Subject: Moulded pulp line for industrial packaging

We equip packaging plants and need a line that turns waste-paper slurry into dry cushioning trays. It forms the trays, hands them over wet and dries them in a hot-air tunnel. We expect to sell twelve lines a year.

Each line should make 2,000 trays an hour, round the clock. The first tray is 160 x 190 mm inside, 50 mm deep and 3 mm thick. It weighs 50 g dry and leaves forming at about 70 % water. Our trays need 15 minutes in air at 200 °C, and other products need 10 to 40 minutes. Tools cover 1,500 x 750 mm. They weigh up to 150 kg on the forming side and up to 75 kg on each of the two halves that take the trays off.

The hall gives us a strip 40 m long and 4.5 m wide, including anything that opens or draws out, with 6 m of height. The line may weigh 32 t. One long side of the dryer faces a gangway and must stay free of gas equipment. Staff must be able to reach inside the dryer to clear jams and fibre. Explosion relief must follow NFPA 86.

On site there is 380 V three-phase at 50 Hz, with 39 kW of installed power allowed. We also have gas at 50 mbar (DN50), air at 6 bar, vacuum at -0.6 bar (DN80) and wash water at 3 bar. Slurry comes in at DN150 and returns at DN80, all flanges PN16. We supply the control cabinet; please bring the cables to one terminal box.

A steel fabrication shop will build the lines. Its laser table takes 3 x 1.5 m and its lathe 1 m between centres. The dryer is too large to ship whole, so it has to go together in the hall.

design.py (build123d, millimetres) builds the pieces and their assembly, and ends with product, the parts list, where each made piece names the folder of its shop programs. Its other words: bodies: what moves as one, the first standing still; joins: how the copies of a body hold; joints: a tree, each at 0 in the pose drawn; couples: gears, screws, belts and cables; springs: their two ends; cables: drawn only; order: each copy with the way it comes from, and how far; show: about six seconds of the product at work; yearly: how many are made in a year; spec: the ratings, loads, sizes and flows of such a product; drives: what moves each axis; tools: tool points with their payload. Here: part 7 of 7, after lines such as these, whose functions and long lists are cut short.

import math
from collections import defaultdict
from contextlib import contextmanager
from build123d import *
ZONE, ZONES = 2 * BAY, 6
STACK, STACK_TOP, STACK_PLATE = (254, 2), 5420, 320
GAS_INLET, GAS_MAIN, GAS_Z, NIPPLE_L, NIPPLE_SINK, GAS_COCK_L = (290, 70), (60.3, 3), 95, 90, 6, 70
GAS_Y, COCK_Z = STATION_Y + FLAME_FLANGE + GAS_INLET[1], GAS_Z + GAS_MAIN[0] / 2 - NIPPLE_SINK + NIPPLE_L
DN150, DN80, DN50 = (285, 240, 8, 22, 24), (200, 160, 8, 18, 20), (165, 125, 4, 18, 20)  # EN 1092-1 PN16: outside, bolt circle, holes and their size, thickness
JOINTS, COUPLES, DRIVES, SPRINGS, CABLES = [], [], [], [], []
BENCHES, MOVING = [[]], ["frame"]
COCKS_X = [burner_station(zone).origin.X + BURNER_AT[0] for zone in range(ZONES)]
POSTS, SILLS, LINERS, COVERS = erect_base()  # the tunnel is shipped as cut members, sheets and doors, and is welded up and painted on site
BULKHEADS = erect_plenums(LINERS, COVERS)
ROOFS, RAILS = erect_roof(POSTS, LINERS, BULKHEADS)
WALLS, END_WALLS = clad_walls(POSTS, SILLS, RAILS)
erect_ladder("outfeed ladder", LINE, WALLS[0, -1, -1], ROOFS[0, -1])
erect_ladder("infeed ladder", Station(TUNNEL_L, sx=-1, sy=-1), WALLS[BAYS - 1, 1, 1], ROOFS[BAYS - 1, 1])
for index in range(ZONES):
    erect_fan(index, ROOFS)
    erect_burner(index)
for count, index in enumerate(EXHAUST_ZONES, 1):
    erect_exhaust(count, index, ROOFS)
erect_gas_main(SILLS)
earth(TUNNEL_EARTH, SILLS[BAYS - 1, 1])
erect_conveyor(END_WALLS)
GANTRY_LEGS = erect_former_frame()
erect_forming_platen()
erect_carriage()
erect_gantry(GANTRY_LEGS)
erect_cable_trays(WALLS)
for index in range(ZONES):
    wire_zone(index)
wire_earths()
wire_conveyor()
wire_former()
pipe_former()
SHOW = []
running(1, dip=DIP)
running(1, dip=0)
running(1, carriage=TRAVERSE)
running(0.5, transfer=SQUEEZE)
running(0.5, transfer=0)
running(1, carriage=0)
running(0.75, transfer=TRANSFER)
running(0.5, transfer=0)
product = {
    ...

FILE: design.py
    # The PLC, inverters, contactors, safety relay and a breaker for each circuit stand in a cabinet of their own; its cables end in the terminal box.
    # Each mains lead has an earth core, and the tunnel and the former each have an earth lead from the terminal box's bar.
    # 380 V three-phase, 125 A main switch, 83 A drawn:
    #   six fan motors, 11.8 A, on 7.5 kW inverters: zone feeder (4 x 4 mm2), junction box, motor lead (4 x 2.5 mm2)
    #   four exhaust motors, 2 A, on 0.75 kW inverters that set the draught: zone feeder, junction box, control lead (4 x 1 mm2)
    #   gear motor, 3.7 A, on a 2.2 kW inverter: its own motor lead along the tray
    # 230 V from a control transformer, 10 A, 4.7 A drawn:
    #   six burners, each behind its zone's temperature controller, limit thermocouple and airflow switch: zone feeder, control lead
    #   This rail is live only while all four exhaust flow switches (sensor leads, in series) are made, and after all fans have purged
    #   the room with four changes of air (570 m3, 7 minutes). Loss of any exhaust shuts every gas valve and starts the purge again.
    # 24 V DC power supply, 10 A, 6.3 A drawn:
    #   three valve terminals on the fieldbus (crown: traverse; carriage: transfers; gantry: dip and its rod lock): former feeder, control leads
    #   four vacuum valves, the wash valve and the beacon on their outputs; reed, end and belt pulse switches, vacuum and level sensors on the inputs: sensor leads
    # Each of the three stop buttons (outfeed, infeed, former) opens the two channels of the safety relay. It drops the contactors, the inverters' safe torque off,
    #   the gas valves and the air unit's dump valve; the rod lock and the check valves then hold the platens.
    # The two scanners stop the former and the belt in the same way: control leads along the floor.
    # The PLC lets the carriage run in only with all three platens up, and the platen dip only with the carriage out.
    # Air at 6 bar comes to the air unit. The transfers are pushed down at 1.5 bar, and the rod lock and the lifting air hold the forming platen against them.
    # Vacuum at -0.6 bar comes to the DN80 flange of each manifold, slurry to the vat's DN150 flange, water at 3 bar to the wash valve,
    #   and gas at 50 mbar to the DN50 flange of the main.
    "cables": CABLES,
    "order": BENCHES[0],
    "show": SHOW,
    "spec": {"grams": 27_000_000,
             "size": [None, None, STACK_TOP], "volts": 380, "watts": 39_000,
             "flows": [{"of": "gas", "bar": 0.05, "in": [COCKS_X[0] - ZONE / 2 + DN50[4], GAS_Y, GAS_Z], "out": [COCKS_X[-1], GAS_Y, COCK_Z - NIPPLE_L / 2], "bore": 18}]},
}
